**Product:** a battery-driven, remote-controlled surface cleaning robot on mecanum wheels, fed by an outside pressure washer.

**Who needs it**
- Contractors who wash yards, forecourts and car parks, and now walk behind a cleaner all day in hot spray.
- They buy and get repairs through dealers, who have hand tools and no special rigs.

**Work**
- Clean a strip at least 400 mm wide, at 0.75 m/s or more.
- Take 276 bar, 15 L/min and 82 °C from the washer.
- Connect by a G 3/8 union nut with a 60° cone. The 30 m hose pulls with 60 N from any side and must not wind up.
- Work 3 hours on a charge at a mean 80 W, on 12.8 V to suit dealers' chargers.
- Run 1,000 hours at full pressure before its rotating parts are overhauled.

**Size and transport**
- At most 850 mm long, 600 mm wide and 450 mm high, for a van shelf.
- At most 30 kg without the supply hose, for two people to lift.
- Two lifting points on the centre line, for a van's hoist. Each takes a strap eye 18 mm wide on an 8 mm pin, and 500 N within 30° of upright.

**Safety and surroundings**
- Stop within 0.5 m of full speed when a button is pressed or the radio is lost.
- Let the operator shut the water at the robot by hand.
- Outdoors, with grit and spray: all electrics to IP65.

**Business**
- 100 a year.
- Cost to make: 3,000 euros at most.
- We have machining, welding, painting and assembly in house. Regular suppliers cast, forge, cut and fold metal, mould plastics and rubber, form plastic sheet, print parts and make circuit boards.

**Design reasoning**

**What pulls, and what lifts**

I start with the water. At 276 bar it leaves at √(2 × 27.6 MPa / 1,000 kg/m³) = 235 m/s. With 0.25 kg/s, the jets push back with 59 N, and nearly all of that lifts the robot. At 28 kg it weighs 275 N, so only about 217 N stays on the wheels. Mecanum rollers pass on 0.71 of their grip, so the 60 N hose alone needs a friction of 60 / (0.71 × 217) = 0.39 on wet concrete. Grip is the limit here, and weight is useful.

A row of fixed nozzles is the simple way to clean 400 mm. With 16 mm fans it takes 25 nozzles at 0.6 L/min each, with orifices that grit would block. Two nozzles on a spinning bar share the flow instead. At 0.75 m/s the bar must turn 750 / (2 × 16) = 23.4 times a second, or 1,400 rpm. The nozzles lean 10° at 225 mm radius, which gives 59 × sin 10° × 0.225 = 2.3 N m to spin it. I expect about 1,600 rpm.

A bought brush ring closes the edge. A 24 inch ring is 610 mm across and breaks the width limit, so I take the 20 inch size with a 524 mm deck.

**Fitting under 450 mm**

The water comes in from above, through a hand valve and a swivel, which with the hose elbow take 180 mm. If the electrics box sat under them, with its lid at 285 mm, the hose would be at 465 mm. Behind the rear wheels, the 184 mm box would make the robot 956 mm long. So it sits over the rear axle, behind the riser. The hose must be swung aside to open the lid.

The frame is two rails and two cross bars of 50 x 10 mm steel flat. Tube of 50 x 20 x 2 would save 3.7 kg, but it crushes under bolts and needs inserts. Solid bar takes M5 threads directly, and I want the weight for grip. With 120 N at mid-span a rail sees 120 × 620 / 4 / 833 mm³ = 22 MPa. Two 10 mm spacers at each corner lift the rails. Without them the nozzle tips would be 15 mm above the floor instead of 35.

The deck is vacuum-formed ABS, since 100 a year doesn't repay an injection mould this wide. Plastic can't carry the riser: the hose pulls with 60 N × 0.258 m = 15.5 N m about the deck. A 4 mm steel plate under the deck ties the head to both rails. Steel sleeves in the deck's holes take the bolts' clamp, so the ABS can't creep and loosen them. I estimate that head and riser rock at over 65 Hz, against 33 Hz for the bar at 2,000 rpm. That needs a test.

**Four driven wheels**

The wheels are 152.4 mm across, so 0.75 m/s is 94 rpm. A 15,000 rpm motor allows a ratio of 159 at most. A 144 to 1 planetary gearhead gives 104 rpm, or 0.83 m/s. The hose asks 60 × 0.0762 / 4 = 1.1 N m of each wheel. Even at a friction of 0.8 and with the jets off, an evenly loaded wheel slips at 3.0 N m, or 3.2 N m at 30 kg. The drives are rated at 5 N m with 7.5 N m peak, which leaves room for gritty rollers and uneven loads; the gearhead stands 12 N m.

There is no suspension, to save cost. The frame may then rest on two diagonal wheels: 137 N each with the weight central, plus 31 N from the hose's tilt, or about 168 N, and 147 + 31 = 178 N once ballasted to 30 kg. The gearhead's shaft is rated for 300 N across it, so I give the wheel no bearing of its own; how the wheel's overhang and the rollers' side push add to that is to be tested.

Each wheel has 15 rollers at 45°. A roller covers 46.2 × sin 45° = 32.7 mm of the rim, and the pitch is 31.9 mm, so one always touches. They run between bent tabs on two laser-cut aluminium plates; a stamping tool isn't worth it for 800 plates a year. The 6,000 rollers do justify moulds: a glass-filled nylon core with a urethane tread. Wheel cores and hubs are turned aluminium.

**A head for 276 bar**

Water pushes the head's shaft down with 27.6 × π/4 × 8² = 1,390 N. Two 11 mm deep-groove bearings would take 6 mm more height than one double-row angular contact bearing, and put the nozzles below the brush's rigid band. I take the double-row 3202. With an axial factor of 1.24 its load is 1,720 N, and (9.5 / 1.72)³ million turns last 1,750 hours at 1,600 rpm, or 1,400 hours at 2,000.

The seal is two carbide rings face to face. The upper one sits on a sliding stem with an 8 mm shank, so only (8² − 4²) / (9² − 4²) = 0.74 of the pressure closes the faces. A spring shuts them before the pressure comes. Seepage is flung out through weep holes at the bearing's upper face.

The bar is welded stainless, with 12 x 2 mm tube at 27.6 × (6² + 4²) / (6² − 4²) = 72 MPa. The hose swivel above carries 780 N on a thrust ball bearing. Its bronze bushes keep the hose's side pull off the seal.

**Current, cables and stopping**

A 12.8 V, 24 Ah lithium iron phosphate pack holds 307 Wh; the work takes 240. A metal box would shut in the radio, and a moulded one of our own costs a tool. A catalogue plastic junction box, drilled to order, avoids both. It holds the pack, one controller board and the receiver.

Two four-core cables leave the rear wall through keyed plugs. One drops to the rear motors; the other runs forward in clips beside the left rail. Push-on receptacles end them, so a dealer solders nothing.

The stop button opens the motor relay and also makes the bridges brake. Loss of radio makes them brake after 0.2 s. With a friction of 0.4 the robot slows at 2.2 m/s²: 0.16 m of braking, plus 0.17 m before a radio loss is noticed.

The braking motors feed the pack. If a full pack refused their current and the bridges let go, I estimate that the robot would roll 0.9 m. So from 16 V up, a comparator puts four 1.2 ohm, 10 W resistors on the controller board across the motor rail. Together they draw 16 / 0.3 = 53 A, and the bridges cut the motors off at 4 × 13 = 52 A. A stop has to take 10 J out of the robot and about 65 J out of the motors' rotors. That is 19 J for each resistor, or two seconds at its rating.

**Building and mending it**

The frame is welded and coated, and the drives are bolted under it. The deck is built aside with plate, head, bar and brush, then goes up under the rails on four M6 bolts. Wheels, box and riser follow. To service the head, a dealer parts the riser's screw coupling, frees the front cable and lowers the deck. A drive comes off with its wheel, four M5 bolts and its leads.

**Against the brief**

- Strip: met, 2 × (225 + 8) = 466 mm.
- Speed: 0.83 m/s by ratio; the bar's speed and the drive under load are to be tested.
- Water: parts are sized for 276 bar, at which the two size 2.0 nozzles pass 2 × 7.6 = 15 L/min. The complete path is to be pressure-tested, and the ABS deck tried with 82 °C water, which is near its softening range.
- Hose: the G 3/8 connection and free swivel are met. Pulling 60 N on wet ground is to be tested; this is the tightest margin. Diagonally only two wheels pull, which takes a friction of 60 / (0.5 × 217) = 0.55, and wet concrete may not give that. At the 0.4 used for stopping, a straight pull ends at 0.71 × 0.4 × 217 = 62 N, which is barely enough. At 30 kg the need falls to 60 / (0.71 × 236) = 0.36; diagonally it stays at 0.51, so may the operator turn the robot there?
- Running time: 3.8 hours by calculation at 80 W and 12.8 V; to be tested. For 3 hours, the water valve may draw 307 / 3 − 80 = 22 W on top.
- 1,000 hours: the head's bearing meets it by calculation; that sum assumes clean grease, so the effect of the seal's hot seepage on it is to be tested; the wear of seals, roller bushes and motor brushes is to be tested.
- Size: met as drawn, 772 x 524 x 398 mm. Whether the water valve fits into the 450 − 398 = 52 mm left above the hose is to be checked.
- Mass: 28.2 kg by the pieces' volumes and catalogue masses; to be weighed. Cables, the board's parts and this list's other changes come on top, and may need more than the 1.8 kg left. Then the frame must get lighter. If they need less, ballast fills it up to 30 kg.
- Lifting: the eye and pin fit, but the angle is missed. Beyond about 13° the rear strap meets the box, so the robot must hang from a spreader bar. The lugs are of 5 mm steel. One alone sees 79 MPa from the slanting pull; at 3 mm it would see 188 MPa, too near the 235 MPa yield for a hoist. Plate and bolts are to be tested. The lugs must still be taller, so that the straps clear box and riser at 30°, and that bends them more. Their size and room for the open lid are to be worked out. The model below doesn't have the taller lugs, water valve, motor covers and ballast of this list yet; they all hold up its release.
- Stopping: about 0.33 m by calculation, at a friction of 0.4; to be tested, also with a full pack, when the brake resistors take the motors' current.
- Water shut-off: met, a quarter turn by hand. The stop button doesn't close it, though the jets can cut a foot. The riser needs a spring-closed valve on the stop circuit; its height and current are to be worked out, and whether the longer, heavier riser still rocks well above the bar's 33 Hz.
- IP65: missed. The box must be tested after drilling, and the motors have open vents. I took cheap, replaceable motors here, but they will be the first thing to fail. Each pair needs a gasketed cover, leads included; its room and the heat inside are to be worked out.
- Hand tools: met for whole drives, deck and box; a new motor must come with its pinion pressed on. The head's bearing and seal rings are pressed in, so the head comes back to us for overhaul. A dealer can only exchange it whole; whether that suits the buyer is still to be asked.
- Cost: not costed; the sum against 3,000 euros must be worked out before release. The bought box and gearheads, laser-cut plates, formed deck and rigid frame serve it. The rigid frame may lift a wheel on uneven ground. Two diagonal wheels alone push along one diagonal only, so they can't pull or stop the robot straight. Whether one axle must pivot is to be settled before release.

design.py (build123d, millimetres) builds the pieces and their assembly, and ends with product, the parts list, where each made piece names the folder of its shop programs. Its other words: bodies: what moves as one, the first standing still; joins: how the copies of a body hold; joints: a tree, each at 0 in the pose drawn; stops: copies that meet at the end of a range; couples: gears, screws, belts and cables; rolls: how it runs on the floor; springs: their two ends; cables: drawn only; order: each copy with the way it comes from, and how far; show: about six seconds of the product at work; along: threaded on before the wire is fixed; slings: cloth or cord fast to two bodies; bends: pressed aside as the other moves; yearly: how many are made in a year; spec: the ratings, loads, sizes and flows of such a product; drives: what moves each axis. Part 1 of 3:

FILE: design.py
"""It faces -y; the origin lies on the floor under the deck's centre."""

import functools
import math

from build123d import *


UP = (Align.CENTER, Align.CENTER, Align.MIN)
DOWN = (Align.CENTER, Align.CENTER, Align.MAX)
FLIP = Rot(180, 0, 0)
EDGE = 0.4  # lead-in on turned ends and bores

# Threads: major diameter, pitch
M3, M4, M5, M7 = (3, 0.5), (4, 0.7), (5, 0.8), (7, 0.75)
R14, R38 = (13.16, 1.337), (16.66, 1.337)  # ISO 7-1 taper pipe threads R and Rc 1/4 and 3/8: they tighten on their flanks over PTFE tape, and the hexagons stand off
PIPE_TAPER, PIPE_HEIGHT, PIPE_ENGAGED, STAND_OFF, GAUGE_L, USEFUL_L = 1 / 16, 0.856, 9, 1, {R38: 7.4}, {R38: 10.1}  # gauge length within ISO 7-1; between bought fittings the threads are drawn without the taper
# The made Rc ports are drilled, bored to the 1:16 cone of their minor diameter and screw-cut on that cone, so that every turn has its full form.
PORT_DEEP, PORT_DRILL, PORT_CHAMFER = 11, {R14: 10.5, R38: 14}, 0.4  # such a port and the standard R stud in it are drawn and listed as a cylinder, with the cone's major diameter at the port's far end
G38 = (16.66, 1.337)  # ISO 228 G 3/8: the hose's union nut, which draws a cone onto its seat
M12, M16, M18, M22, M36 = (12, 1), (16, 1.5), (18, 1), (22, 1.5), (36, 1.5)
CLEAR = {3: 3.4, 4: 4.5, 5: 5.5, 6: 6.6, 8: 9}
PITCH = {3: 0.5, 4: 0.7, 5: 0.8, 6: 1}

# Axles
AXLE_Z, FRONT_Y, REAR_Y, WHEEL_X = 76.2, -322, 298, 199
CORNERS = [("front left", 1, FRONT_Y, 1, 34), ("front right", -1, FRONT_Y, -1, 118), ("rear left", 1, REAR_Y, -1, 89), ("rear right", -1, REAR_Y, 1, 34)]  # name, side, y, hand, angle
RATED_TORQUE, PEAK_TORQUE, WHEEL_SPEED = 5, 7.5, 630  # N m, degrees a second; 0.78 N m an ampere over the 1.2 A of idling

# Planetary gearhead, a catalogue unit, measured along its axis from the motor end of the housing
GEARBOX_X, GEARBOX_W, GEARBOX_L, GEARBOX_CORNER = 100, 42, 68, 1.5
FLUTE_W, FLUTE_DEEP, PLATE_FLUTE_DEEP, GEARBOX_CAP_T = 21, 0.8, 1.5, 2
GEARBOX_BOLTS = [(x, z) for z in (35, 61) for x in (-14, 14)]
GEARBOX_BOLT_DEEP, SHIM_D, SHIM_T = 9.5, 18, 1.6
GEAR_RATIO, GEARS_D, GEARS_Z, GEARBOX_PILOT, GEARBOX_PILOT_L = 144, 30, (0, 30), 37.5, 1
PINION_D, PINION_L, PINION_BORE, PINION_Z = 10, 7, 4.98, -1.7
SHOULDER_D, SHAFT_SEAL = 17, (28, 7)  # the hub is clamped on 80 mm2 of the shoulder; the seal's outside and width
HUB_SEAT_Z, SHAFT_END_Z, HUB_BORE, SHAFT_TAP_DEEP = 69.5, 100, 12, 11
KEY_W, KEY_L, KEY_Z, KEY_DEEP, HUB_KEY_DEEP = 4, 20, 81, 2.5, 1.8  # DIN 6885 A
MOTOR_PLATE_T, MOTOR_PLATE_RECESS, MOTOR_PLATE_SCREW, PILOT_PLAY = 6, 1.5, 17.75, 0.1
MOTOR_D, MOTOR_L, MOTOR_PILOT, MOTOR_SHAFT, MOTOR_SCREW_R = 42, 66, 17.5, 5, 14.5  # 775 motor face: pilot 17.5, two M4 at 29
MOTOR_SCREW_SINK, MOTOR_SCREW_POCKET, TERMINAL_R, TERMINAL_ANGLE, TERMINAL_L = 2.4, 8, 16, 30, 7
TERMINAL_TAB, TERMINAL_BASE, RECEPTACLE, RECEPTACLE_GRIP = (0.8, 4.8), 1.5, (4, 7, 16), 0.05  # DIN 46244 tabs

# Frame
BAR_W, BAR_T, RAIL_X, CROSS_BAR_L = 50, 10, 100, 336
RAIL_L, RAIL_Y = REAR_Y - FRONT_Y + BAR_W, (FRONT_Y + REAR_Y) / 2
CROSS_BAR_Z = AXLE_Z + GEARBOX_W / 2 + SHIM_T
RAIL_Z = CROSS_BAR_Z + 3 * BAR_T
DECK_BOLT_Y, SPARE_HOLE_Y = (RAIL_Y - 150, RAIL_Y + 150), -188

# Mecanum wheel, measured from its middle plane
ROLLERS, ROLLER_R, ROLLER_ANGLE, ROLLER_D, ROLLER_END_D, ROLLER_L = 15, 66.7, 45, 19, 15, 46.2
CORE_END_D, CORE_MID_D, CORE_WAIST, BUSH_BORE, BUSH_D, BUSH_L, BUSH_FLANGE, BUSH_T = 12, 12.8, 7.4, 6.06, 8, 6, 12, 1
CORE_BORE = BUSH_D - 0.05  # closes the bush to 6.02; its flange lies between core and tab, so it can't walk out
SLEEVE_L, SLEEVE_D, SLEEVE_BORE = 49, 5.8, 4.1  # drawn tube, h9, with 0.2 of play in the pressed bush
WHEEL_CORE_D, WHEEL_CORE_W, DISH_D, DISH_FLOOR_D, WEB_T, CENTRE_BORE = 110, 47, 87, 66, 6, 28.5
WAIST_D, WAIST_W = 80, 21
PLATE_T, PLATE_BEND_R, PLATE_SCREW_R = 2, 2, 50.5
TAB_INNER, TAB_OUTER, TAB_END_R, NOTCH_W, NOTCH_Y, TAB_HOLE = 56.4, 71.4, 5, 3, 9, 4.2
TAB_CORNER = (SLEEVE_L / 2 + PLATE_T) * math.sqrt(2) - WHEEL_CORE_W / 2 - PLATE_T  # where plate and tab would meet outside
TAB_SETBACK = (PLATE_BEND_R + PLATE_T) * math.tan(math.radians(ROLLER_ANGLE / 2))
TAB_ROOT = TAB_CORNER - TAB_SETBACK
TAB_REACH = (WHEEL_CORE_W / 2 + PLATE_T) * math.sqrt(2) - SLEEVE_L / 2 - PLATE_T - TAB_SETBACK  # from the bend's end to the hole
ROLLER_START = {1: 0, -1: 180 / ROLLERS}  # by hand, from a plate screw
HUB_BOLT_R, HUB_FLANGE_D, HUB_FLANGE_T, HUB_BOSS_D, HUB_FACE = 23.75, 58, 6, 24, 1.5
HUB_WASHER_D, HUB_WASHER_T = 25, 2

# Deck
DECK_R, DECK_RIM_Z, DECK_EDGE_R, DECK_DRAFT, DECK_WALL = 262, 42, 16, 3, 3
PAD_W, PAD_L, PAD_H, PAD_CORNER, PAD_SLOPE, PAD_BLEND = 242, 352, 3, 20, 45, 8  # the raised middle, which the rails lie on, measured over its top
DECK_TOP_Z, DECK_UNDER_Z = RAIL_Z - PAD_H, RAIL_Z - DECK_WALL
RECESS_X, RECESS_Y, RECESS_DEEP, RIB_X, RIB_Y, FLUTE_Z, FLANK = 139, 98, (7, 6), 166, (17, 66), 66, 14  # deep: in the top, in the wall
SHELF_Y, SHELF_DEEP, NICHE_X, NICHE_Y, NICHE_DEEP = 186, (11, 5), 18, 212, (6, 5)
# The centre plate lies under the deck and ties the head to both rails: head and riser rock on it at over 65 Hz, twice the spray bar's highest speed.
CENTRE_PLATE_W, CENTRE_PLATE_L, CENTRE_PLATE_Y, CENTRE_PLATE_T, CENTRE_PLATE_CORNER, NECK_HOLE = 222, 334, -5, 4, 16, 36.5
CENTRE_PLATE_Z = DECK_UNDER_Z - CENTRE_PLATE_T
DECK_SLEEVE_BORE, DECK_SLEEVE_D, DECK_SLEEVE_HOLE = 8.5, 15, 15.5  # steel sleeves as thick as the deck take the clamp of its M6 and M8 bolts and of the head's nut
CLEVIS_Y, CLEVIS_BOLT, CLEVIS_T, CLEVIS_BEND_R, CLEVIS_BASE = 111, 34, 5, 5, 94
LUG_W, LUG_GAP, LUG_HOLE, LUG_HOLE_Z, DECK_SLOT, PLATE_SLOT = 33, 20, 8.5, 33, (40, 8), (49, 15)
BRUSH_SCREWS, BRUSH_SCREW_Z, BRUSH_SCREW_START, BAND_Z, BAND_BORE_R, BAND_PLAY, TUFTS = 10, 50, -15, (30, 57), 248, 0.3, 320
CLIP_X, CLIP_SCREW_X, CLIP_Y, CABLE_D, LEAD_D = 69, 58, (-165, -50, 65), 8, 2.8
BAR_CLIP_X, BAR_CLIP_DEEP = 30, 10  # a clip behind each cross bar holds the cable at its motors

# Rotary head, measured from the top of the centre plate, under which its shoulder is clamped
HEAD_Z, HEAD_SHOULDER = DECK_UNDER_Z, -CENTRE_PLATE_T
HEAD_D, HEAD_L, HEAD_NECK_L, HEAD_TOP_D, HEAD_TOP = 52, 44, 10, 26, 13
HEAD_AF, HEAD_FLATS_L, HEAD_NUT_T, HEAD_SCREW_R, HEAD_SCREW_DEEP, HEAD_HOLE = 46, 15, 4, 22, 9, HEAD_D + 1
HEAD_PIN, HEAD_PIN_R, HEAD_PIN_HOLE, HEAD_PIN_DEEP, HEAD_PIN_PROUD, PIN_NOTCH = (4, 8), 21, 3.98, 7, 2.5, 4.5  # a dowel in a notch of the centre plate keeps the head from turning
CHAMBER_D, CHAMBER_Z, KEY_POCKET, STEM_BORE, STEM_LEAD_IN, SPRING_SEAT_Z, WATERWAY = 31, -21, (20, 12, 4), 8, 9.2, -3, 5
BEARING_3202, SEAT_PRESS = (15, 35, 15.9, 20.2), 0.01  # bore, outside, width, over the inner ring; seat K7, shaft k5. The water's thrust of 1390 N is 0.2 of its static rating
CIRCLIP_15 = (14.3, 1, 2.2, 3.6, 1.7)  # DIN 471: groove, thickness, width, lug, plier hole; it lies under the bearing and takes none of the thrust
BEARING_TOP = BEARING_3202[2] - HEAD_L
COLLAR_D, SLINGER_D, SLINGER_T = 19, 28, 2  # the shaft hangs on its bearing by the collar, and the slinger throws the seal's seepage outward
WEEP_D, WEEP_Z = 4, BEARING_TOP + 1  # two holes, whose sills lie 1 below the bearing's face
SPLASH_D, SPLASH_T, SPLASH_BORE = 55, 3, 23
SEAL_FACE_Z, SEAT_D, SEAT_L, SEAT_BORE, SEAT_PROUD = -24, 9, 4, 4, 1  # two carbide rings; the stem is slimmer than their faces, so only 0.74 of the pressure closes them
SEAT_TIGHT, SEAT_LEAD_IN = 0.04, 0.3  # the rings are pressed into sockets bored to H7, which stay tight when hot water grows the stainless more than the carbide
SEAL_STEM_L, SEAL_HEAD_D, SEAL_HEAD_L, SEAL_HEAD_AF = 13, 14, 5, 11.8
SEAL_STEM_Z, SEAL_GROOVE, BACK_UP_T = SEAL_FACE_Z + SEAT_PROUD, (5.6, 8.5, 3.15), 1  # groove: diameter, lower flank, width; the back-up ring lies on its dry side
SPRING_D, SPRING_WIRE, SPRING_COILS, SPRING_FREE, SPRING_SEAT_D = 7.4, 0.9, 3, 10, 7.7
SPRING_L = SPRING_SEAT_Z - SEAL_STEM_Z - SEAL_STEM_L
SHAFT_NECK_D, SHAFT_AF, SHAFT_FLATS_Z, SHAFT_SHOULDER_Z, SHAFT_TIP_Z = 14.8, 13, (-54, -47), -57, -68.5
# The bar's hub is screwed on M12 x 1 against the shaft's shoulder, which squares it, over a copper ring to DIN 7603: 18 N m press that with 8 kN, against 3.8 kN of water.
HUB_SEAL, HUB_SEAL_SEAT, HUB_SEAL_DEEP = (12.2, 15.9, 1.5), 16, 1  # bore, outside, thickness

# Spray bar, measured from the axis of its tubes. All of it stays above the lower edge of the brush ring's band, and the fans are 16 wide on the floor.
PORT_FACE, PORT_FLOOR, CROSS_WATERWAY, CROSS_WATERWAY_Z = 12, 4, 4, 2
TUBE_D, TUBE_WALL, TUBE_SOCKET, SOCKET_DEEP, SOCKET_MOUTH, TUBE_SEAT = 12, 2, 12.1, 8, 13, 10
BAR_HUB_W, HOLDER_W, HOLDER_END = 22, 20, 10
NOZZLE_R, NOZZLE_TILT = 225, 10
SPRAY_Z = HEAD_Z + SHAFT_SHOULDER_Z - HUB_SEAL[2] + HUB_SEAL_DEEP - PORT_FACE
TUBE_L = NOZZLE_R - 2 * TUBE_SEAT

# Riser
INLET_Z = HEAD_Z + HEAD_TOP + STAND_OFF
COUPLING_Z, COUPLING_RING_Z = INLET_Z + 24, -7
NIPPLE_Z = COUPLING_Z + 33
VALVE_HALF, VALVE_BLOCK, VALVE_STEM_X, VALVE_BORE, BALL_D, VALVE_SQUARE, LEVER_HUB, LEVER_L = 36, (40, 32, 42), -23, 8, 16, 6, 12, 113
VALVE_Z = NIPPLE_Z + 21 + VALVE_HALF
SWIVEL_Z = VALVE_Z + VALVE_HALF
SWIVEL_AF, SWIVEL_BASE_Z = 19, (-9, 6, 16, 25)
SWIVEL_GROOVE, NOSE_BUSH = (8.4, 13.5, 3.15), (6, 8, 6)  # groove: diameter, lower flank, width. The bush above it takes the hose's side pull off the seal's bore
SWIVEL_COLLAR_L, SWIVEL_PILOT, SWIVEL_PILOT_L, FINE_RELIEF = 1.5, 18.5, 2.5, 1.6  # the pilot centres the barrel on the base
BARREL_AF, BARREL_HEX_L, BARREL_D, BARREL_STEP, BARREL_NECK_D, BARREL_L = 24, 8, 23, 29, 18.5, 39
BARREL_THREAD_L, BARREL_SHOULDER, SWIVEL_THRUST, SWIVEL_BUSH = 10, 24, (8, 16, 5), (10, 12, 15)
STEM_HEX_L, STEM_L, STEM_WASHER_T = 16, 44, 1
NOSE_D, NOSE_BORE, STEM_PLAY, STEM_NUT_AF, STEM_NUT_L, STEM_NUT_FLANGE = NOSE_BUSH[0], 4, 0.02, 10, 8.5, (15, 3)  # the nut carries the water's thrust of 780 N
BARREL_Z = SWIVEL_Z + SWIVEL_BASE_Z[2]
STEM_Z = BARREL_Z + BARREL_L + STEM_WASHER_T
STEM_NUT_Z = BARREL_SHOULDER - SWIVEL_THRUST[2] - BARREL_L - STEM_WASHER_T
ELBOW_RISE, ELBOW_REACH, HOSE_ANGLE, HOSE_D, HOSE_L = 24, 18, 145, 16.5, 222

# Box, a catalogue junction box that comes drilled, measured from the middle of its underside
BOX_Y, BOX_FOOT, BOX_W, BOX_L, BOX_H, BOX_WALL, BOX_CORNER, BOX_DRAFT = 236, 5, 262, 167, 111, 3, 6, 1
BOX_Z, BOX_LEAN = RAIL_Z + BAR_T + BOX_FOOT, math.tan(math.radians(BOX_DRAFT))
FLANGE_W, FLANGE_L, FLANGE_T, FLANGE_CORNER, SKIRT_T, SKIRT_STEP = 284, 184, 10, 3, 2.5, 0.7
LID_W, LID_L, LID_H, LID_FLANGE_W, LID_FLANGE_L, LID_FLANGE_T = 264, 172, 30, 280, 182, 6
BOX_SCREWS = [(x, y) for x in (-RAIL_X, RAIL_X) for y in (-58, 58)]
FOOT_AF, FOOT_STUD_L, FOOT_POST_D, FOOT_HOLE, FOOT_TAP_DEEP = 17, 8, 8, 9, 7.5  # a blind post through the floor carries the tray
FOOT_SEAL_D, FOOT_SEAL_T, FOOT_SEAL_SQUEEZE = 16, 2, 0.4
GASKET_W, GASKET_L, GASKET_BAND, GASKET_T, GASKET_SINK = 275, 179, 3, 2, 1.4
VENTS, VENT_D = [(-71, 33), (-59, 33), (-71, 22)], 5
MEMBRANE_SIZE, MEMBRANE_AT = (22, 22, 0.3), (-65, 27.5)  # keeps spray out of the vents
HINGE_X, HINGE_GAP, KNUCKLE_R, KNUCKLE_W, HINGE_PIN_L, HINGE_PLAY, GUSSET_T, GUSSET_H, LID_OPEN = 75, 5, 4, 14, 40, 0.3, 2, 14, 110
HINGE_Y = -FLANGE_L / 2 - HINGE_GAP
STAY_D, STAY_X, STAY_Y, STAY_Z, STAY_LUG = 3, -119.5, 53, (-16, 14), (4, 22, 5.5)  # a cord holds the open lid; its eyes in box and lid, from the rim; the lug's thickness, height and rim
LATCH_W, LATCH_Y, LATCH_DROP, LATCH_EAR, LATCH_T = 31, 94, 15, 7, 2.5
LATCH_R = LATCH_DROP + LID_FLANGE_T
LATCH_RAMP, KEEPER_STEP = [(-7, 1.1), (8, 0)], [(8.5, -0.5), (13.5, 0)]  # degrees from upright about the pin, and height over LATCH_R; the ramp of 12 degrees draws the lid onto its gasket
BARB = [(-2, 0.8), (7.5, -0.4), (8.5, -0.4), (12.5, 0)]  # of the latch's spring, which snaps in behind the keeper's step with 7 N
TONGUE_W, TONGUE_T, TONGUE_Z, TONGUE_SLIT = 6, 0.5, (2.5, 6, 20.4), 1  # the spring's foot, root and bend
THUMB_L, THUMB_ANGLE = 12, 30
LATCH_TIP = (LATCH_EAR + LATCH_T + THUMB_L * math.sin(math.radians(THUMB_ANGLE)), LATCH_R + LATCH_T + THUMB_L * math.cos(math.radians(THUMB_ANGLE)))
LATCH_OPEN = 180 + math.degrees(math.asin((LATCH_Y - BOX_L / 2 + (LATCH_DROP + LATCH_TIP[1]) * BOX_LEAN) / math.hypot(*LATCH_TIP)) - math.atan2(*LATCH_TIP))
OUTLETS_AT, SOCKET_AT, STOP_AT, BREAKER_AT = [(62, 30), (26, 30)], (98, 30), (28, 75), (106, 72)  # on the rear wall; the outlets of the rear and the front motors
PANEL_HOLE, STOP_HOLE, BREAKER_HOLE, HINGE_PIN_D, PIN_TIGHT, PIN_LOOSE = 16.5, 22.5, 12.2, 4, 3.9, 4.3
MOUNT_Y = 39

# Inside the box
BOSS_D, BOSS_H, TRAY_W, TRAY_L, TRAY_T = 15, 4, 250, 155, 2
TRAY_Z = BOX_WALL + BOSS_H
BATTERY, BATTERY_X, CUSHION_T, CUSHION_SQUEEZE = (99, 151, 98), -57, 5, 1.5
BATTERY_POLES, POLE_L, POLE_H = [(40, y) for y in (-30, -55, 44, 56)], 14, 8  # plus, minus, and the same for charging
STRAP_W, STRAP_T, STRAP_BEND_R, STRAP_FOOT, STRAP_PLAY, STRAP_SCREW_X = 30, 1.5, 1.5, 16, 1.5, 62
STRAP_H, STRAP_LEG_X = CUSHION_T - CUSHION_SQUEEZE + BATTERY[2], BATTERY[0] / 2 + STRAP_PLAY + STRAP_T / 2
CLINCH_HOLE, STANDOFF_HOLE, STANDOFF_L = 5.4, 4.2, 10
BOARD_W, BOARD_L, BOARD_T, BOARD_CORNER, BOARD_AT, BOARD_HOLE = 106, 130, 1.6, 3, (69, -11), 3.2
BOARD_HOLES = [(-48, -60), (48, -60), (-48, 60), (32, 60)]
MOTOR_PLUGS_AT = [(26 * k - 45.5, 50) for k in range(4)]
BATTERY_PLUG_AT, SIGNAL_PLUGS_AT = (-45, -44), [(47, -32), (47, -45)]
MOTOR_PLUG, BATTERY_PLUG, SIGNAL_PLUG = (10.2, 5.2, 18), (15.6, 8.2, 24), (9.9, 5.8, 10)
MOTOR_PINS, BATTERY_PINS, SIGNAL_PINS, XT30_HOLE, XT60_HOLE = (-2.5, 2.5), (-3.6, 3.6), (-2.5, 0, 2.5), 1.8, 4.5
FUSE_SIZE, FUSE_Z, SOCKET_NOSE = (10, 14, 32), 56, (16, 2, 7)  # the nose: diameter, from, to
RECEIVER_SIZE, BREAKER_TABS, STOP_DEEP, SOCKET_PINS = (40, 22, 9), (20, 41), 47, (6, 18)  # tabs and pins: pitch, length

# Wiring
POWER_LEAD_D, CHARGE_LEAD_D, SIGNAL_LEAD_D, CABLE_BEND = 3.8, 2, 1.4, 3.2  # bend radius in diameters
OUTLET_DEEP, OUTLET_NOSE, OUTLET_BORE, PLUG_AXIS, PLUG_TAIL = 11, (3, 10), 10, 22, 26  # the nose: from and to
LOOP_Z, DROP_Y, DROP_LEAD, SHEATH_END_X, LEAD_TURN, LEAD_Z = 116, -252, 10, 22, 23, 52
CORES = [(a, b) for a in (1.5, -1.5) for b in (1.5, -1.5)]


# Sections and outlines


def stepped(z, *steps, bore=False, edge=EDGE):
    """(diameter, z) points of a turned outline that starts at z and runs through steps (diameter, z of its end), with its corners broken."""
    way, points = -1 if bore else 1, []
    for k, (d, end) in enumerate(steps):
        opens = k == 0 or way * (d - steps[k - 1][0]) > 2 * edge
        closes = k == len(steps) - 1 or way * (d - steps[k + 1][0]) > 2 * edge
        points += [(d - way * 2 * edge, z), (d, z + edge)] if opens else [(d, z)]
        points += [(d, end - edge), (d - way * 2 * edge, end)] if closes else [(d, end)]
        z = end
    return points


def section(outside, inside=None):
    """Half the section of a round piece about z, between two lists of (diameter, z)."""
    inside = inside or [(0, outside[0][1]), (0, outside[-1][1])]
    with BuildSketch(Plane.XZ) as half:
        with BuildLine():
            Polyline(*[(d / 2, z) for d, z in outside + inside[::-1]], close=True)
        make_face()
    return half.sketch


def hexagon(across, z):
    with BuildSketch(Plane.XY.offset(z)) as flats:
        RegularPolygon(across / 2, 6, major_radius=False)
    return flats.sketch


def outside_hexagon(across, z):
    """What the cutter takes off a round collar to leave a hexagon."""
    with BuildSketch(Plane.XY.offset(z)) as chips:
        Circle(across)
        RegularPolygon(across / 2, 6, major_radius=False, mode=Mode.SUBTRACT)
    return chips.sketch


def corners_d(across):
    """The collar that a hexagon is cut from: a little under its corners, which stay round."""
    return round(1.13 * across, 1)


def polar(r, degrees):
    return (r * math.cos(math.radians(degrees)), r * math.sin(math.radians(degrees)))


# Frame

RAIL_HOLES = [(y - RAIL_Y, CLEAR[6]) for y in DECK_BOLT_Y]
RAIL_TAPS = sorted({BOX_Y + y - RAIL_Y for _, y in BOX_SCREWS})
SPARE_HOLE = (SPARE_HOLE_Y - RAIL_Y, CLEAR[6])
BAR_CLIP = Plane((BAR_CLIP_X, BAR_W / 2, BAR_T / 2), x_dir=(0, 0, -1), z_dir=(0, 1, 0)).location
CROSS_BAR_HOLES = [(side * (GEARBOX_X + z), y) for side in (-1, 1) for y, z in GEARBOX_BOLTS]


def rail(holes):
    with BuildPart() as bar:
        Box(BAR_W, RAIL_L, BAR_T, align=UP)
        for y, d in holes + [(y, M5[0]) for y in RAIL_TAPS]:
            with Locations((0, y, BAR_T)):
                Hole(d / 2)
    return bar.part


def make_left_rail():
    return rail(RAIL_HOLES)


def make_right_rail():
    return rail(RAIL_HOLES + [SPARE_HOLE])


def make_cross_bar():
    with BuildPart() as bar:
        Box(CROSS_BAR_L, BAR_W, BAR_T, align=UP)
        with Locations(*[(x, y, BAR_T) for x, y in CROSS_BAR_HOLES]):
            Hole(CLEAR[5] / 2)
        with Locations(BAR_CLIP):
            Cylinder(M4[0] / 2, BAR_CLIP_DEEP + 2, align=DOWN, mode=Mode.SUBTRACT)
    return bar.part


def make_spacer():
    with BuildPart() as block:
        Box(BAR_W, BAR_W, BAR_T, align=UP)
    return block.part


# Wheel drive

GEARBOX_INSIDE = stepped(-GEARBOX_PILOT_L, (GEARS_D + 0.4, GEARS_Z[1] + 0.2), (SHOULDER_D + 0.04, GEARBOX_L - SHAFT_SEAL[1]), (SHAFT_SEAL[0], GEARBOX_L), bore=True)
MOTOR_PLATE_SCREWS = [(x, y) for x in (-MOTOR_PLATE_SCREW, MOTOR_PLATE_SCREW) for y in (-MOTOR_PLATE_SCREW, MOTOR_PLATE_SCREW)]
MOTOR_PLATE_TAP_DEEP = 8
GEARBOX_FEET = [Location((x, GEARBOX_W / 2, z), (90, 0, 0)) for x, z in GEARBOX_BOLTS]
TERMINALS = [Location((*polar(TERMINAL_R, TERMINAL_ANGLE + a), -MOTOR_L), (0, 0, TERMINAL_ANGLE + a)) for a in (0, 180)]


def gearbox_profile(flute):
    """A square with a flute down two sides."""
    with BuildSketch() as profile:
        RectangleRounded(GEARBOX_W, GEARBOX_W, GEARBOX_CORNER)
        with GridLocations(GEARBOX_W, 0, 2, 1):
            Rectangle(2 * flute, FLUTE_W, mode=Mode.SUBTRACT)
    return profile.sketch


def make_gearbox_housing():
    with BuildPart() as housing:
        extrude(gearbox_profile(FLUTE_DEEP), GEARBOX_L - GEARBOX_CAP_T)
        Cylinder(GEARBOX_PILOT / 2, GEARBOX_PILOT_L, align=DOWN)
        revolve(section(GEARBOX_INSIDE), Axis.Z, mode=Mode.SUBTRACT)
        with Locations(*MOTOR_PLATE_SCREWS):
            Cylinder(M3[0] / 2, MOTOR_PLATE_TAP_DEEP + 2, align=UP, mode=Mode.SUBTRACT)
        with Locations(*GEARBOX_FEET):
            Cylinder(M5[0] / 2, GEARBOX_BOLT_DEEP + 2, align=UP, mode=Mode.SUBTRACT)
    return housing.part


def make_gearbox_cap():
    with BuildPart() as cap:
        extrude(gearbox_profile(FLUTE_DEEP), GEARBOX_CAP_T)
        Hole(SHAFT_SEAL[0] / 2)
    return cap.part


def make_motor_plate():
    with BuildPart() as plate:
        extrude(gearbox_profile(PLATE_FLUTE_DEEP), MOTOR_PLATE_T)
        with Locations((0, 0, MOTOR_PLATE_T)):
            CounterBoreHole((MOTOR_PILOT + PILOT_PLAY) / 2, (GEARBOX_PILOT + PILOT_PLAY) / 2, MOTOR_PLATE_RECESS)  # pilots of the motor and of the housing
            with PolarLocations(MOTOR_SCREW_R, 2):
                CounterBoreHole(CLEAR[4] / 2, MOTOR_SCREW_POCKET / 2, MOTOR_PLATE_RECESS + MOTOR_SCREW_SINK)
            with Locations(*MOTOR_PLATE_SCREWS):
                Hole(CLEAR[3] / 2)
    return plate.part


def make_motor_pinion():
    with BuildPart() as pinion:
        revolve(section(stepped(0, (PINION_D, PINION_L), edge=0.2), stepped(0, (PINION_BORE, PINION_L), bore=True, edge=0.2)), Axis.Z)
    return pinion.part


def make_output_shaft():
    with BuildPart() as shaft:
        revolve(section(stepped(GEARS_Z[0], (GEARS_D, GEARS_Z[1]), (SHOULDER_D, HUB_SEAT_Z), (HUB_BORE - 0.02, SHAFT_END_Z), edge=0.3)), Axis.Z)
        Cylinder(PINION_D / 2 + 0.3, PINION_Z + PINION_L + 0.7, align=UP, mode=Mode.SUBTRACT)
        with Locations((0, 0, SHAFT_END_Z)):
            Cylinder(M5[0] / 2, SHAFT_TAP_DEEP + 2, align=DOWN, mode=Mode.SUBTRACT)
        with BuildSketch(Plane((HUB_BORE / 2 - KEY_DEEP, 0, KEY_Z), x_dir=(0, 0, 1), z_dir=(1, 0, 0))):
            SlotOverall(KEY_L, KEY_W)
        extrude(amount=KEY_W, mode=Mode.SUBTRACT)
    return shaft.part


def groove(inner, outer, z, width):
    return section([(outer, z), (outer, z + width)], [(inner, z), (inner, z + width)])


def make_motor():
    """Can with its magnets, vents, brush end and terminals; the face lies on z = 0."""
    with BuildPart() as motor:
        revolve(section(stepped(-MOTOR_L - 4, (15, -MOTOR_L), (MOTOR_D, 0), (MOTOR_PILOT, 4), edge=1)), Axis.Z)
        revolve(section([(MOTOR_D - 3, 2 - MOTOR_L), (MOTOR_D - 3, -48), (30, -48), (30, -8), (MOTOR_D - 3, -8), (MOTOR_D - 3, -4)]), Axis.Z, mode=Mode.SUBTRACT)
        revolve(groove(MOTOR_D - 4, MOTOR_D - 3.2, -MOTOR_L, 0.5), Axis.Z, mode=Mode.SUBTRACT)  # seam of the end cap
        Hole(MOTOR_SHAFT / 2 + 0.03)
        with PolarLocations(MOTOR_SCREW_R, 2):
            Cylinder(M4[0] / 2, 5, align=DOWN, mode=Mode.SUBTRACT)
        with BuildSketch(Plane.YZ):  # cooling slots
            with Locations((0, -50.5)):
                SlotOverall(16, 4.5)
            with Locations((0, -62)):
                Rectangle(5, 2.5)
        extrude(amount=MOTOR_D, both=True, mode=Mode.SUBTRACT)
        with BuildSketch(Plane.XY.offset(-MOTOR_L)):  # vents in the brush end
            with Locations(*[Location(polar(14, TERMINAL_ANGLE + a), TERMINAL_ANGLE + a + 90) for a in (45, 90, 135, 225, 270, 315)]):
                SlotOverall(6.5, 4.5)
        extrude(amount=3, mode=Mode.SUBTRACT)
        with Locations(*TERMINALS):
            Box(5, 8, TERMINAL_BASE, align=DOWN)
            Box(*TERMINAL_TAB, TERMINAL_L, align=DOWN)
    return motor.part


def make_motor_receptacle():
    with BuildPart() as receptacle:
        Box(*RECEPTACLE, align=DOWN)
        fillet(receptacle.edges().filter_by(Axis.Z), 1.2)
        Box(TERMINAL_TAB[0] - RECEPTACLE_GRIP, TERMINAL_TAB[1], TERMINAL_L, align=DOWN, mode=Mode.SUBTRACT)  # its rolled edges spring on the tab
    return receptacle.part


def make_motor_rotor():
    with BuildPart() as rotor:
        revolve(section(stepped(-MOTOR_L - 6, (MOTOR_SHAFT, 2.2 - MOTOR_L), (12, -52), (24, -44), (29, -13), (24, -7), (9, -4.2), (MOTOR_SHAFT, 11))), Axis.Z)  # commutator, windings, stack
    return rotor.part


def make_flux_ring():
    with BuildPart() as ring:
        revolve(groove(MOTOR_D, MOTOR_D + 2, -46, 35), Axis.Z)
    return ring.part


# Mecanum wheel

WHEEL_CORE_OUTSIDE = stepped(-WHEEL_CORE_W / 2, (WHEEL_CORE_D, WHEEL_CORE_W / 2))
DISH = [(CENTRE_BORE, WEB_T / 2 - EDGE), (CENTRE_BORE + 2 * EDGE, WEB_T / 2), (DISH_FLOOR_D, WEB_T / 2), (DISH_D, WHEEL_CORE_W / 2)]
WHEEL_CORE_INSIDE = [(d, -z) for d, z in DISH[::-1]] + DISH
HUB_BACK = GEARBOX_X + HUB_SEAT_Z - WHEEL_X
HUB_OUTSIDE = stepped(HUB_BACK, (HUB_BOSS_D, -WEB_T / 2 - HUB_FLANGE_T), (HUB_FLANGE_D, -WEB_T / 2), (CENTRE_BORE - 0.05, HUB_FACE))
HUB_INSIDE = stepped(HUB_BACK, (HUB_BORE, HUB_FACE), bore=True, edge=0.3)
HUB_BOLTS = [polar(HUB_BOLT_R, 60 * k) for k in range(6)]
PLATE_SCREWS = [polar(PLATE_SCREW_R, 120 * k) for k in range(3)]
SLEEVE_OUTSIDE = stepped(-SLEEVE_L / 2, (SLEEVE_D, SLEEVE_L / 2), edge=0.15)
ROLLER_CORE_OUTSIDE = [(CORE_END_D, -ROLLER_L / 2), (CORE_MID_D, 0), (CORE_END_D, ROLLER_L / 2)]
ROLLER_CORE_INSIDE = [(CORE_BORE, -ROLLER_L / 2), (CORE_BORE, BUSH_L - ROLLER_L / 2), (CORE_WAIST, 0), (CORE_BORE, ROLLER_L / 2 - BUSH_L), (CORE_BORE, ROLLER_L / 2)]


def make_wheel_core():
    with BuildPart() as core:
        revolve(section(WHEEL_CORE_OUTSIDE, WHEEL_CORE_INSIDE), Axis.Z)
        revolve(groove(WAIST_D, WHEEL_CORE_D + 1, -WAIST_W / 2, WAIST_W), Axis.Z, mode=Mode.SUBTRACT)
        with Locations(*HUB_BOLTS):
            Hole(CLEAR[5] / 2)
        with Locations(*PLATE_SCREWS):
            Hole(M4[0] / 2)
    return core.part


def make_hub():
    with BuildPart() as hub:
        revolve(section(HUB_OUTSIDE, HUB_INSIDE), Axis.Z)
        Box(HUB_BORE / 2 + HUB_KEY_DEEP, KEY_W, -3 * HUB_BACK, align=(Align.MIN, Align.CENTER, Align.CENTER), mode=Mode.SUBTRACT)
        with Locations(*HUB_BOLTS):
            Hole(CLEAR[5] / 2)
    return hub.part


def make_hub_washer():
    with BuildPart() as washer:
        Cylinder(HUB_WASHER_D / 2, HUB_WASHER_T, align=UP)
        Hole(CLEAR[5] / 2)
    return washer.part


def tab_outline():
    """The tab beyond its bend: x along the radius, y from the bend's end."""
    with BuildSketch() as tab:
        with BuildLine():
            end = CenterArc((ROLLER_R, TAB_REACH), TAB_END_R, 0, 150)
            Polyline(end @ 1, (TAB_INNER, 0), (TAB_OUTER, 0), end @ 0)
        make_face()
        with Locations((ROLLER_R, TAB_REACH)):
            Circle(TAB_HOLE / 2, mode=Mode.SUBTRACT)
    return tab.sketch


def plate_outline():
    """The flat part of a right-hand plate: saw teeth that end where the tabs' bends begin."""
    with BuildSketch() as flat:
        with BuildLine():
            for k in range(ROLLERS):
                at = lambda x, y, ahead=0: Vector(x, y).rotate(Axis.Z, 360 * (k + ahead) / ROLLERS)
                Polyline(at(TAB_OUTER, TAB_ROOT), at(TAB_INNER, TAB_ROOT), at(TAB_INNER, NOTCH_Y))
                ThreePointArc(at(TAB_INNER, NOTCH_Y), at(TAB_INNER - NOTCH_W / 2, NOTCH_Y - NOTCH_W / 2), at(TAB_INNER - NOTCH_W, NOTCH_Y))
                Line(at(TAB_INNER - NOTCH_W, NOTCH_Y), at(TAB_OUTER, TAB_ROOT, 1))
        make_face()
        Circle(DISH_D / 2, mode=Mode.SUBTRACT)
    return flat.sketch


@functools.cache
def toothed_plate():
    bend = Axis((0, TAB_ROOT, -PLATE_BEND_R), (-1, 0, 0))
    with BuildPart() as tab:
        with BuildSketch(Plane.XZ.offset(-TAB_ROOT)):
            with Locations((TAB_INNER, 0)):
                Rectangle(TAB_OUTER - TAB_INNER, PLATE_T, align=Align.MIN)
        revolve(axis=bend, revolution_arc=ROLLER_ANGLE)
        add(extrude(Pos(0, TAB_ROOT) * tab_outline(), PLATE_T, dir=(0, 0, 1), mode=Mode.PRIVATE).rotate(bend, ROLLER_ANGLE))
    with BuildPart() as plate:
        extrude(plate_outline(), PLATE_T, dir=(0, 0, 1))
        with PolarLocations(0, ROLLERS):
            add(tab.part)
    return plate.part


def wheel_plate(hand):
    with BuildPart() as plate:
        add(toothed_plate(), rotation=(0, 0, ROLLER_START[hand]))
        if hand < 0:
            mirror(about=Plane.XZ, mode=Mode.REPLACE)
        with Locations(*PLATE_SCREWS):
            Hole(CLEAR[4] / 2)
    return plate.part


def make_right_hand_plate():
    return wheel_plate(1)


def make_left_hand_plate():
    return wheel_plate(-1)


def make_roller_core():
    with BuildPart() as core:
        revolve(section(ROLLER_CORE_OUTSIDE, ROLLER_CORE_INSIDE), Axis.Z)
    return core.part


def make_roller_tread():
    with BuildPart() as tread:
        with BuildSketch(Plane.XZ):
            with BuildLine():
                crown = ThreePointArc((ROLLER_END_D / 2, -ROLLER_L / 2), (ROLLER_D / 2, 0), (ROLLER_END_D / 2, ROLLER_L / 2))
                Polyline(crown @ 0, *[(d / 2, z) for d, z in ROLLER_CORE_OUTSIDE], crown @ 1)
            make_face()
        revolve(axis=Axis.Z)
    return tread.part


def make_roller_sleeve():
    with BuildPart() as sleeve:
        revolve(section(SLEEVE_OUTSIDE), Axis.Z)
        Hole(SLEEVE_BORE / 2)
    return sleeve.part


def make_roller_bush():
    with BuildPart() as bush:
        revolve(section([(BUSH_D - 0.6, BUSH_T - BUSH_L), (BUSH_D, BUSH_T - BUSH_L + 0.5), (BUSH_D, 0), (BUSH_FLANGE, 0), (BUSH_FLANGE, BUSH_T)]), Axis.Z)
        Hole(BUSH_BORE / 2)
    return bush.part


# Deck

DECK_SLOPE = math.radians(DECK_DRAFT)
DECK_EDGE_Z = DECK_TOP_Z - DECK_EDGE_R
DECK_FLAT_R = DECK_R - (DECK_EDGE_Z - DECK_RIM_Z) * math.tan(DECK_SLOPE) - DECK_EDGE_R / math.cos(DECK_SLOPE)
CLEVIS_BOLTS = [(x, end * CLEVIS_Y + y) for end in (-1, 1) for x in (-CLEVIS_BOLT, CLEVIS_BOLT) for y in (-CLEVIS_BOLT, CLEVIS_BOLT)]
LUG_SLOTS = [(0, end * CLEVIS_Y + side * (LUG_GAP + CLEVIS_T) / 2) for end in (-1, 1) for side in (-1, 1)]
DECK_BOLTS = [(x, y) for x in (-RAIL_X, RAIL_X) for y in DECK_BOLT_Y]
CLIP_SCREWS = [(CLIP_SCREW_X, y) for y in CLIP_Y]
BRUSH_SCREW_R = DECK_R - (BRUSH_SCREW_Z - DECK_RIM_Z) * math.tan(DECK_SLOPE)
BRUSH_SCREW_PLACES = [Rot(0, 0, BRUSH_SCREW_START + 360 * k / BRUSH_SCREWS) * Pos(BRUSH_SCREW_R, 0, BRUSH_SCREW_Z) * Rot(0, 90 - DECK_DRAFT, 0) for k in range(BRUSH_SCREWS)]


def flank(value, middle, width=FLANK):
    """Rises from 0 to 1 in an S, over width about middle."""
    t = min(max((value - middle) / width + 0.5, 0), 1)
    return t * t * (3 - 2 * t)


def side_recess(x, y, z):
    """Depth in the top and in the wall of the three flutes on each side, with the two ribs between them."""
    rib = flank(x, RIB_X, 18) * flank(abs(y), RIB_Y[0]) * (1 - flank(abs(y), RIB_Y[1]))
    share = flank(x, RECESS_X, 16) * (1 - flank(abs(y), RECESS_Y)) * flank(z, FLUTE_Z) * (1 - rib)
    return [share * deep for deep in RECESS_DEEP]


def end_recess(y, x, z):
    """The same for the shelf at the front and rear, with the niche in its middle."""
    shelf = flank(y, SHELF_Y, 20) * flank(z, FLUTE_Z)
    niche = (1 - flank(abs(x), NICHE_X)) * flank(y, NICHE_Y, 16) * flank(z, FLUTE_Z + FLANK)
    return [shelf * a + niche * b for a, b in zip(SHELF_DEEP, NICHE_DEEP)]


def recess_point(recess, angle, run):
    """The recess's floor at that angle, run mm past the start of the deck's rounded edge. Where it has no depth it lies just outside the deck."""
    turn = min(max(run / DECK_EDGE_R, 0), math.pi / 2 - DECK_SLOPE)
    down = max(run - turn * DECK_EDGE_R, 0)
    r = DECK_FLAT_R + min(run, 0) + DECK_EDGE_R * math.sin(turn) + down * math.sin(DECK_SLOPE)
    z = DECK_EDGE_Z + DECK_EDGE_R * math.cos(turn) - down * math.cos(DECK_SLOPE)
    top, wall = recess(*polar(r, angle), z)
    return Vector(*polar(r + 0.5 * math.sin(turn) - wall * flank(run, -20, 40), angle), z + 0.5 * math.cos(turn) - top * (1 - flank(run, 45, 40)))


def recess_body(recess, half_angle, start_r, wall):
    """What a recess takes out of the deck, lofted through upright sections; with wall, out of the room inside it."""
    sections, runs = [], range(round(start_r - DECK_FLAT_R), 84, 4)
    for angle in range(-half_angle, half_angle + 1):
        at = lambda turn, run: recess_point(recess, angle + turn, run)
        floor = [at(0, s) - (at(0, s + 1) - at(0, s - 1)).cross(at(0.2, s) - at(-0.2, s)).normalized() * wall for s in runs]
        outer, inner, over = polar(DECK_R + 20, angle), polar(start_r, angle), DECK_TOP_Z + 15
        back = [floor[-1], (*outer, floor[-1].Z), (*outer, over), (*inner, over), floor[0]]
        sections.append(Wire([Edge.make_spline(floor, parameters=list(range(len(floor)))), *map(Edge.make_line, back, back[1:])]))
    return Solid.make_loft(sections)


@functools.cache
def deck_form(wall):
    """The deck as one solid: its outside, or with wall the room inside it, which is also the forming tool."""
    rim, high = DECK_R - wall / math.cos(DECK_SLOPE), DECK_TOP_Z - wall - DECK_RIM_Z
    sides, ends = recess_body(side_recess, 42, 124, wall), recess_body(end_recess, 50, 172, wall)
    with BuildPart() as form:
        with Locations((0, 0, DECK_RIM_Z)):
            Cone(rim, rim - high * math.tan(DECK_SLOPE), high, rotation=(0, 0, 37), align=UP)
        fillet(form.edges().filter_by(GeomType.CIRCLE).sort_by(Axis.Z)[-1], DECK_EDGE_R - wall)
        for turn, cut in ((0, sides), (180, sides), (90, ends), (270, ends)):
            add(cut, rotation=(0, 0, turn), mode=Mode.SUBTRACT)
        with BuildPart():  # the raised middle
            out = 2 * PAD_H * math.tan(math.radians(PAD_SLOPE)) - wall * math.tan(math.radians(45 - PAD_SLOPE / 2))
            with BuildSketch(Plane.XY.offset(RAIL_Z - wall - 2 * PAD_H)):
                RectangleRounded(PAD_W + 2 * out, PAD_L + 2 * out, PAD_CORNER + out)
            extrude(amount=2 * PAD_H, taper=PAD_SLOPE)
            fillet(edges().group_by(Axis.Z)[-1], PAD_BLEND - wall)
    return form.part


def deck_openings(z, head, deck_bolt, clevis_bolt, slot):
    """What the deck and its centre plate have in common: holes for the head, the bolts, the cable clips and the clevises."""
    with BuildSketch(Plane.XY.offset(z)) as holes:
        for places, d in (([(0, 0)], head), (DECK_BOLTS, deck_bolt), (CLEVIS_BOLTS, clevis_bolt), (CLIP_SCREWS, CLEAR[4])):
            with Locations(*places):
                Circle(d / 2)
        with Locations(*LUG_SLOTS):
            SlotOverall(*slot)
    return holes.sketch


def make_deck():
    with BuildPart() as deck:
        add(deck_form(0))
        add(deck_form(DECK_WALL), mode=Mode.SUBTRACT)
        extrude(deck_openings(DECK_UNDER_Z - 1, HEAD_HOLE, DECK_SLEEVE_HOLE, DECK_SLEEVE_HOLE, DECK_SLOT), DECK_WALL + 2, mode=Mode.SUBTRACT)
        with Locations(*BRUSH_SCREW_PLACES):
            Cylinder(CLEAR[5] / 2, 3 * DECK_WALL, mode=Mode.SUBTRACT)
    return deck.part


def make_centre_plate():
    with BuildPart() as plate:
        with BuildSketch():
            with Locations((0, CENTRE_PLATE_Y)):
                RectangleRounded(CENTRE_PLATE_W, CENTRE_PLATE_L, CENTRE_PLATE_CORNER)
            SlotCenterToCenter(2 * HEAD_PIN_R, PIN_NOTCH, mode=Mode.SUBTRACT)
        extrude(amount=CENTRE_PLATE_T)
        extrude(deck_openings(0, NECK_HOLE, CLEAR[6], CLEAR[8], PLATE_SLOT), CENTRE_PLATE_T, mode=Mode.SUBTRACT)
    return plate.part


def make_deck_sleeve():
    return plain_ring(DECK_SLEEVE_BORE, DECK_SLEEVE_D, DECK_WALL)


def make_head_sleeve():
    return plain_ring(NECK_HOLE, HEAD_D, DECK_WALL)


LUG_ROOT = LUG_GAP / 2 + CLEVIS_T + CLEVIS_BEND_R


def lug_foot():
    """Lies under the centre plate."""
    with BuildSketch() as foot:
        with Locations((0, LUG_ROOT)):
            RectangleRounded(CLEVIS_BASE, CLEVIS_BASE / 2 - LUG_ROOT, 6, align=(Align.CENTER, Align.MIN))
        with Locations((-CLEVIS_BOLT, CLEVIS_BOLT), (CLEVIS_BOLT, CLEVIS_BOLT)):
            Circle(CLEAR[8] / 2, mode=Mode.SUBTRACT)
    return foot.sketch


def make_clevis_lug():
    top = CLEVIS_T + CLEVIS_BEND_R
    with BuildPart() as lug:
        with BuildSketch(Plane.XZ.offset(-LUG_ROOT)):
            Rectangle(LUG_W, CLEVIS_T, align=(Align.CENTER, Align.MIN))
        revolve(axis=Axis((0, LUG_ROOT, top), (-1, 0, 0)), revolution_arc=90)
        with BuildSketch(Plane.XZ.offset(-LUG_GAP / 2)):
            with Locations((0, top)):
                Rectangle(LUG_W, LUG_HOLE_Z - top, align=(Align.CENTER, Align.MIN))
            with Locations((0, LUG_HOLE_Z)):
                Circle(LUG_W / 2)
                Circle(LUG_HOLE / 2, mode=Mode.SUBTRACT)
        extrude(amount=-CLEVIS_T)
        extrude(lug_foot(), CLEVIS_T)
    return lug.part


def make_brush_ring():
    spigot, shoulder = DECK_R - DECK_WALL / math.cos(DECK_SLOPE) - BAND_PLAY, DECK_RIM_Z - BAND_PLAY
    with BuildPart() as brush:
        band = [(2 * DECK_R - 2, BAND_Z[0]), (2 * DECK_R - 1, shoulder), (2 * spigot, shoulder), (2 * (spigot - (BAND_Z[1] - shoulder) * math.tan(DECK_SLOPE)), BAND_Z[1])]
        revolve(section(band, [(2 * BAND_BORE_R, z) for z in BAND_Z]), Axis.Z)
        with Locations(*BRUSH_SCREW_PLACES):
            Cylinder(1.8, 40, mode=Mode.SUBTRACT)
        with BuildSketch(Plane.XY.offset(BAND_Z[0])):  # the bristles sweep the floor; drawn as stiff tufts 1 clear of it
            with PolarLocations(DECK_R - 5, TUFTS):
                Rectangle(6, 3.8)
        extrude(amount=1 - BAND_Z[0])
    return brush.part

def make_cable_clip():
    reach, r = CLIP_X - CLIP_SCREW_X, CABLE_D / 2
    with BuildPart() as clip:
        with BuildSketch(Plane.XZ):
            with Locations((reach, r + 1)):
                Circle(r + 1)
            with Locations((-4.5, 0)):
                Rectangle(reach + 4.5, 2, align=Align.MIN)
            with Locations((reach, r + 1)):
                Circle(r, mode=Mode.SUBTRACT)
        extrude(amount=5, both=True)
        Hole(CLEAR[4] / 2)
    return clip.part


# Rotary head

RELIEF = 2.65  # width of a thread's run-out groove


def pipe_d(thread, run):
    """The diameter of a taper stud, run from its tip."""
    return thread[0] + (run - GAUGE_L[thread]) * PIPE_TAPER


def pipe_stud(thread, tip, root):
    """Tapered over the thread's useful length, and plain from there to its root."""
    full = pipe_d(thread, USEFUL_L[thread])
    return [(pipe_d(thread, 1) - 2, tip), (pipe_d(thread, 1), tip + 1), (full, tip + USEFUL_L[thread]), (full, root)]


def port_d(thread, deep):
    """The major diameter of a taper port, deep under its mouth."""
    return thread[0] - deep * PIPE_TAPER


def small_end(thread):
    """Diameter and pitch of the cone that a taper port and its stud share, at the port's far end."""
    return round(port_d(thread, PORT_DEEP), 2), thread[1]


def pipe_port(thread, mouth, floor):
    """From its mouth to its floor: the chamfer, the thread, and the drilled hole that the tool runs out in."""
    wide, small, hole = thread[0] + 2 * PORT_CHAMFER, small_end(thread)[0], PORT_DRILL[thread]
    points = [(wide, 0), (small, (wide - small) / 2), (small, PORT_DEEP), (hole, PORT_DEEP + 1), (hole, abs(floor - mouth))]
    return [(d, mouth + math.copysign(deep, floor - mouth)) for d, deep in points]


HEAD_OUTSIDE = stepped(-HEAD_L, (HEAD_D, HEAD_SHOULDER), (M36[0], HEAD_NECK_L), (HEAD_TOP_D, HEAD_TOP), edge=1)
HEAD_PORT_FLOOR, POCKET_FLOOR = HEAD_TOP - PORT_DEEP - 3, CHAMBER_Z + KEY_POCKET[2]
HEAD_INSIDE = [*stepped(-HEAD_L, (BEARING_3202[1] - SEAT_PRESS, BEARING_TOP), (CHAMBER_D, CHAMBER_Z), bore=True)[:-2], (CHAMBER_D, CHAMBER_Z), (STEM_LEAD_IN, CHAMBER_Z), (STEM_LEAD_IN, POCKET_FLOOR),
               (STEM_BORE, POCKET_FLOOR + (STEM_LEAD_IN - STEM_BORE) / 2), (STEM_BORE, SPRING_SEAT_Z - 1), (SPRING_SEAT_D, SPRING_SEAT_Z - 1),
               (SPRING_SEAT_D, SPRING_SEAT_Z), (WATERWAY, SPRING_SEAT_Z), (WATERWAY, HEAD_PORT_FLOOR), *pipe_port(R38, HEAD_TOP, HEAD_PORT_FLOOR)[::-1]]
HEAD_SCREWS = [polar(HEAD_SCREW_R, 30 + 120 * k) for k in range(3)]
HEAD_SHAFT_TOP = SEAL_FACE_Z - SEAT_PROUD
HEAD_SHAFT_OUTSIDE = [(M12[0] - 1.4, SHAFT_TIP_Z), (M12[0], SHAFT_TIP_Z + 0.7), (M12[0], SHAFT_SHOULDER_Z), (SHAFT_NECK_D, SHAFT_SHOULDER_Z), (SHAFT_NECK_D, SHAFT_FLATS_Z[1] - EDGE), (BEARING_3202[0], SHAFT_FLATS_Z[1]), (BEARING_3202[0], BEARING_TOP),
                      *stepped(BEARING_TOP, (COLLAR_D, HEAD_SHAFT_TOP - SLINGER_T), (SLINGER_D, HEAD_SHAFT_TOP), edge=0.3)]
HEAD_CLIP_GROOVE = (CIRCLIP_15[0], -HEAD_L - CIRCLIP_15[1] - 0.1, CIRCLIP_15[1] + 0.1)  # diameter, lower flank, width
SEAT_HOLE, SEAT_FLOOR, SEAT_DEEP = SEAT_D - SEAT_TIGHT, SEAL_FACE_Z - SEAT_L, SEAT_L - SEAT_PROUD
HEAD_SHAFT_INSIDE = [(WATERWAY, SHAFT_TIP_Z), (WATERWAY, SEAT_FLOOR), (SEAT_HOLE, SEAT_FLOOR), (SEAT_HOLE, HEAD_SHAFT_TOP - SEAT_LEAD_IN), (SEAT_HOLE + SEAT_LEAD_IN, HEAD_SHAFT_TOP)]
SEAL_STEM_OUTSIDE = stepped(0, (SEAL_HEAD_D, SEAL_HEAD_L), (STEM_BORE - 0.05, SEAL_STEM_L), edge=0.3)
SEAL_STEM_INSIDE = [(SEAT_HOLE + SEAT_LEAD_IN, 0), (SEAT_HOLE, SEAT_LEAD_IN), (SEAT_HOLE, SEAT_DEEP), (SEAT_BORE, SEAT_DEEP), (SEAT_BORE, SEAL_STEM_L)]


def relief_d(thread):
    return round(thread[0] - 1.6 * thread[1], 1)


def relief(thread, z, width=RELIEF):
    """The run-out groove of an outside thread, from z up."""
    return groove(relief_d(thread), thread[0] + 0.5, z, width)


def outside_flats(d, across, z):
    """What the cutter takes off a round of diameter d to leave two flats."""
    with BuildSketch(Plane.XY.offset(z)) as chips:
        Circle(d)
        Rectangle(d + 1, across, mode=Mode.SUBTRACT)
    return chips.sketch


def make_head_housing():
    with BuildPart() as housing:
        revolve(section(HEAD_OUTSIDE, HEAD_INSIDE), Axis.Z)
        revolve(relief(M36, HEAD_SHOULDER), Axis.Z, mode=Mode.SUBTRACT)
        with BuildSketch(Plane.XY.offset(CHAMBER_Z)):  # keeps the seal stem from turning
            SlotOverall(*KEY_POCKET[:2])
        extrude(amount=KEY_POCKET[2], mode=Mode.SUBTRACT)
        with Locations(*[(x, y, -HEAD_L) for x, y in HEAD_SCREWS]):
            Cylinder(M4[0] / 2, HEAD_SCREW_DEEP + 2, align=UP, mode=Mode.SUBTRACT)
        with Locations((0, 0, WEEP_Z)):
            Cylinder(WEEP_D / 2, HEAD_D + 1, rotation=(0, 90, 0), mode=Mode.SUBTRACT)
        extrude(outside_flats(HEAD_D, HEAD_AF, HEAD_SHOULDER), -HEAD_FLATS_L, mode=Mode.SUBTRACT)  # for a second spanner
        with Locations((HEAD_PIN_R, 0, HEAD_SHOULDER)):
            Cylinder(HEAD_PIN_HOLE / 2, HEAD_PIN_DEEP, align=DOWN, mode=Mode.SUBTRACT)
    return housing.part


def head_nut_outline():
    with BuildSketch() as outline:
        RegularPolygon(HEAD_AF / 2, 6, major_radius=False)
        fillet(outline.vertices(), 2)
    return outline.sketch


def make_head_nut():
    with BuildPart() as nut:
        extrude(head_nut_outline(), HEAD_NUT_T)
        Hole(M36[0] / 2)
    return nut.part


def make_head_shaft():
    with BuildPart() as shaft:
        revolve(section(HEAD_SHAFT_OUTSIDE, HEAD_SHAFT_INSIDE), Axis.Z)
        revolve(groove(HEAD_CLIP_GROOVE[0], BEARING_3202[0] + 1, *HEAD_CLIP_GROOVE[1:]), Axis.Z, mode=Mode.SUBTRACT)
        revolve(relief(M12, SHAFT_SHOULDER_Z - FINE_RELIEF, FINE_RELIEF), Axis.Z, mode=Mode.SUBTRACT)
        extrude(outside_flats(SHAFT_NECK_D, SHAFT_AF, SHAFT_FLATS_Z[0]), SHAFT_FLATS_Z[1] - SHAFT_FLATS_Z[0], mode=Mode.SUBTRACT)
    return shaft.part


def make_seal_stem():
    with BuildPart() as stem:
        revolve(section(SEAL_STEM_OUTSIDE, SEAL_STEM_INSIDE), Axis.Z)
        revolve(groove(SEAL_GROOVE[0], STEM_BORE, *SEAL_GROOVE[1:]), Axis.Z, mode=Mode.SUBTRACT)
        Box(SEAL_HEAD_D + 1, SEAL_HEAD_AF, SEAL_STEM_L, align=UP, mode=Mode.INTERSECT)
    return stem.part


def make_seal_spring():
    return plain_ring(SPRING_D - 2 * SPRING_WIRE, SPRING_D, SPRING_L)


def make_splash_plate():
    with BuildPart() as plate:
        Cylinder(SPLASH_D / 2, SPLASH_T, align=UP)
        Hole(SPLASH_BORE / 2)
        with Locations(*HEAD_SCREWS):
            Hole(CLEAR[4] / 2)
    return plate.part


# Spray bar

# The hub's port face and the holders' sloping backs lie in one plane. Clamped on a flat table by these for welding, the arms are straight and both nozzles have their tilt.
# The welded bar is pressure-tested, and balanced to 100 g mm by grinding a holder's end.
SOCKET_FACE = TUBE_SEAT + SOCKET_DEEP
HOLDER_BACK = Rot(NOZZLE_TILT, 0, 0) * Pos(0, 0, PORT_FACE)
HUB_PORT = [(HUB_SEAL_SEAT, -PORT_FACE), (HUB_SEAL_SEAT, HUB_SEAL_DEEP - PORT_FACE), (M12[0], HUB_SEAL_DEEP - PORT_FACE), (M12[0], PORT_FLOOR)]


def bar_waterways(port, *arms):
    """The port of a hub or holder, and toward each arm a socket for its tube."""
    with BuildPart() as ways:
        revolve(section(port), Axis.Z)
        for arm in arms:
            with Locations(Rot(0, 90 * arm, 0)):
                with Locations((0, 0, TUBE_SEAT)):
                    Cylinder(TUBE_SOCKET / 2, SOCKET_DEEP, align=UP)
                with Locations((0, 0, SOCKET_FACE)):
                    Cone(0, SOCKET_MOUTH / 2, SOCKET_MOUTH / 2, align=DOWN)
            with Locations(Location((0, 0, CROSS_WATERWAY_Z), (0, 90 * arm, 0))):
                Cylinder(CROSS_WATERWAY / 2, TUBE_SEAT + 1, align=UP)
    return ways.part


def make_bar_hub():
    with BuildPart() as hub:
        with Locations((0, 0, -PORT_FACE)):
            Box(2 * SOCKET_FACE, BAR_HUB_W, BAR_HUB_W, align=UP)
        add(bar_waterways(HUB_PORT, -1, 1), mode=Mode.SUBTRACT)
    return hub.part


def make_bar_tube():
    return plain_ring(TUBE_D - 2 * TUBE_WALL, TUBE_D, TUBE_L)


def make_nozzle_holder():
    with BuildPart() as holder:
        with Locations((-SOCKET_FACE, 0, -PORT_FACE)):
            Box(SOCKET_FACE + HOLDER_END, HOLDER_W, 3 * PORT_FACE, align=(Align.MIN, Align.CENTER, Align.MIN))
        split(bisect_by=Plane(HOLDER_BACK), keep=Keep.BOTTOM)
        add(bar_waterways(pipe_port(R14, -PORT_FACE, PORT_FLOOR), -1), mode=Mode.SUBTRACT)
    return holder.part


def make_nozzle():
    with BuildPart() as nozzle:
        outside = stepped(-8, (10, -6), (corners_d(14), 0), (small_end(R14)[0], STAND_OFF + PIPE_ENGAGED))
        revolve(section(outside, [(0.9, -8), (0.9, -5), (5, -2), (5, STAND_OFF + PIPE_ENGAGED)]), Axis.Z)
        extrude(outside_hexagon(14, -6), 6, mode=Mode.SUBTRACT)
        with Locations((0, 0, -8)):
            Box(12, 1, 3, mode=Mode.SUBTRACT)  # the slot that spreads the fan, along the bar
    return nozzle.part
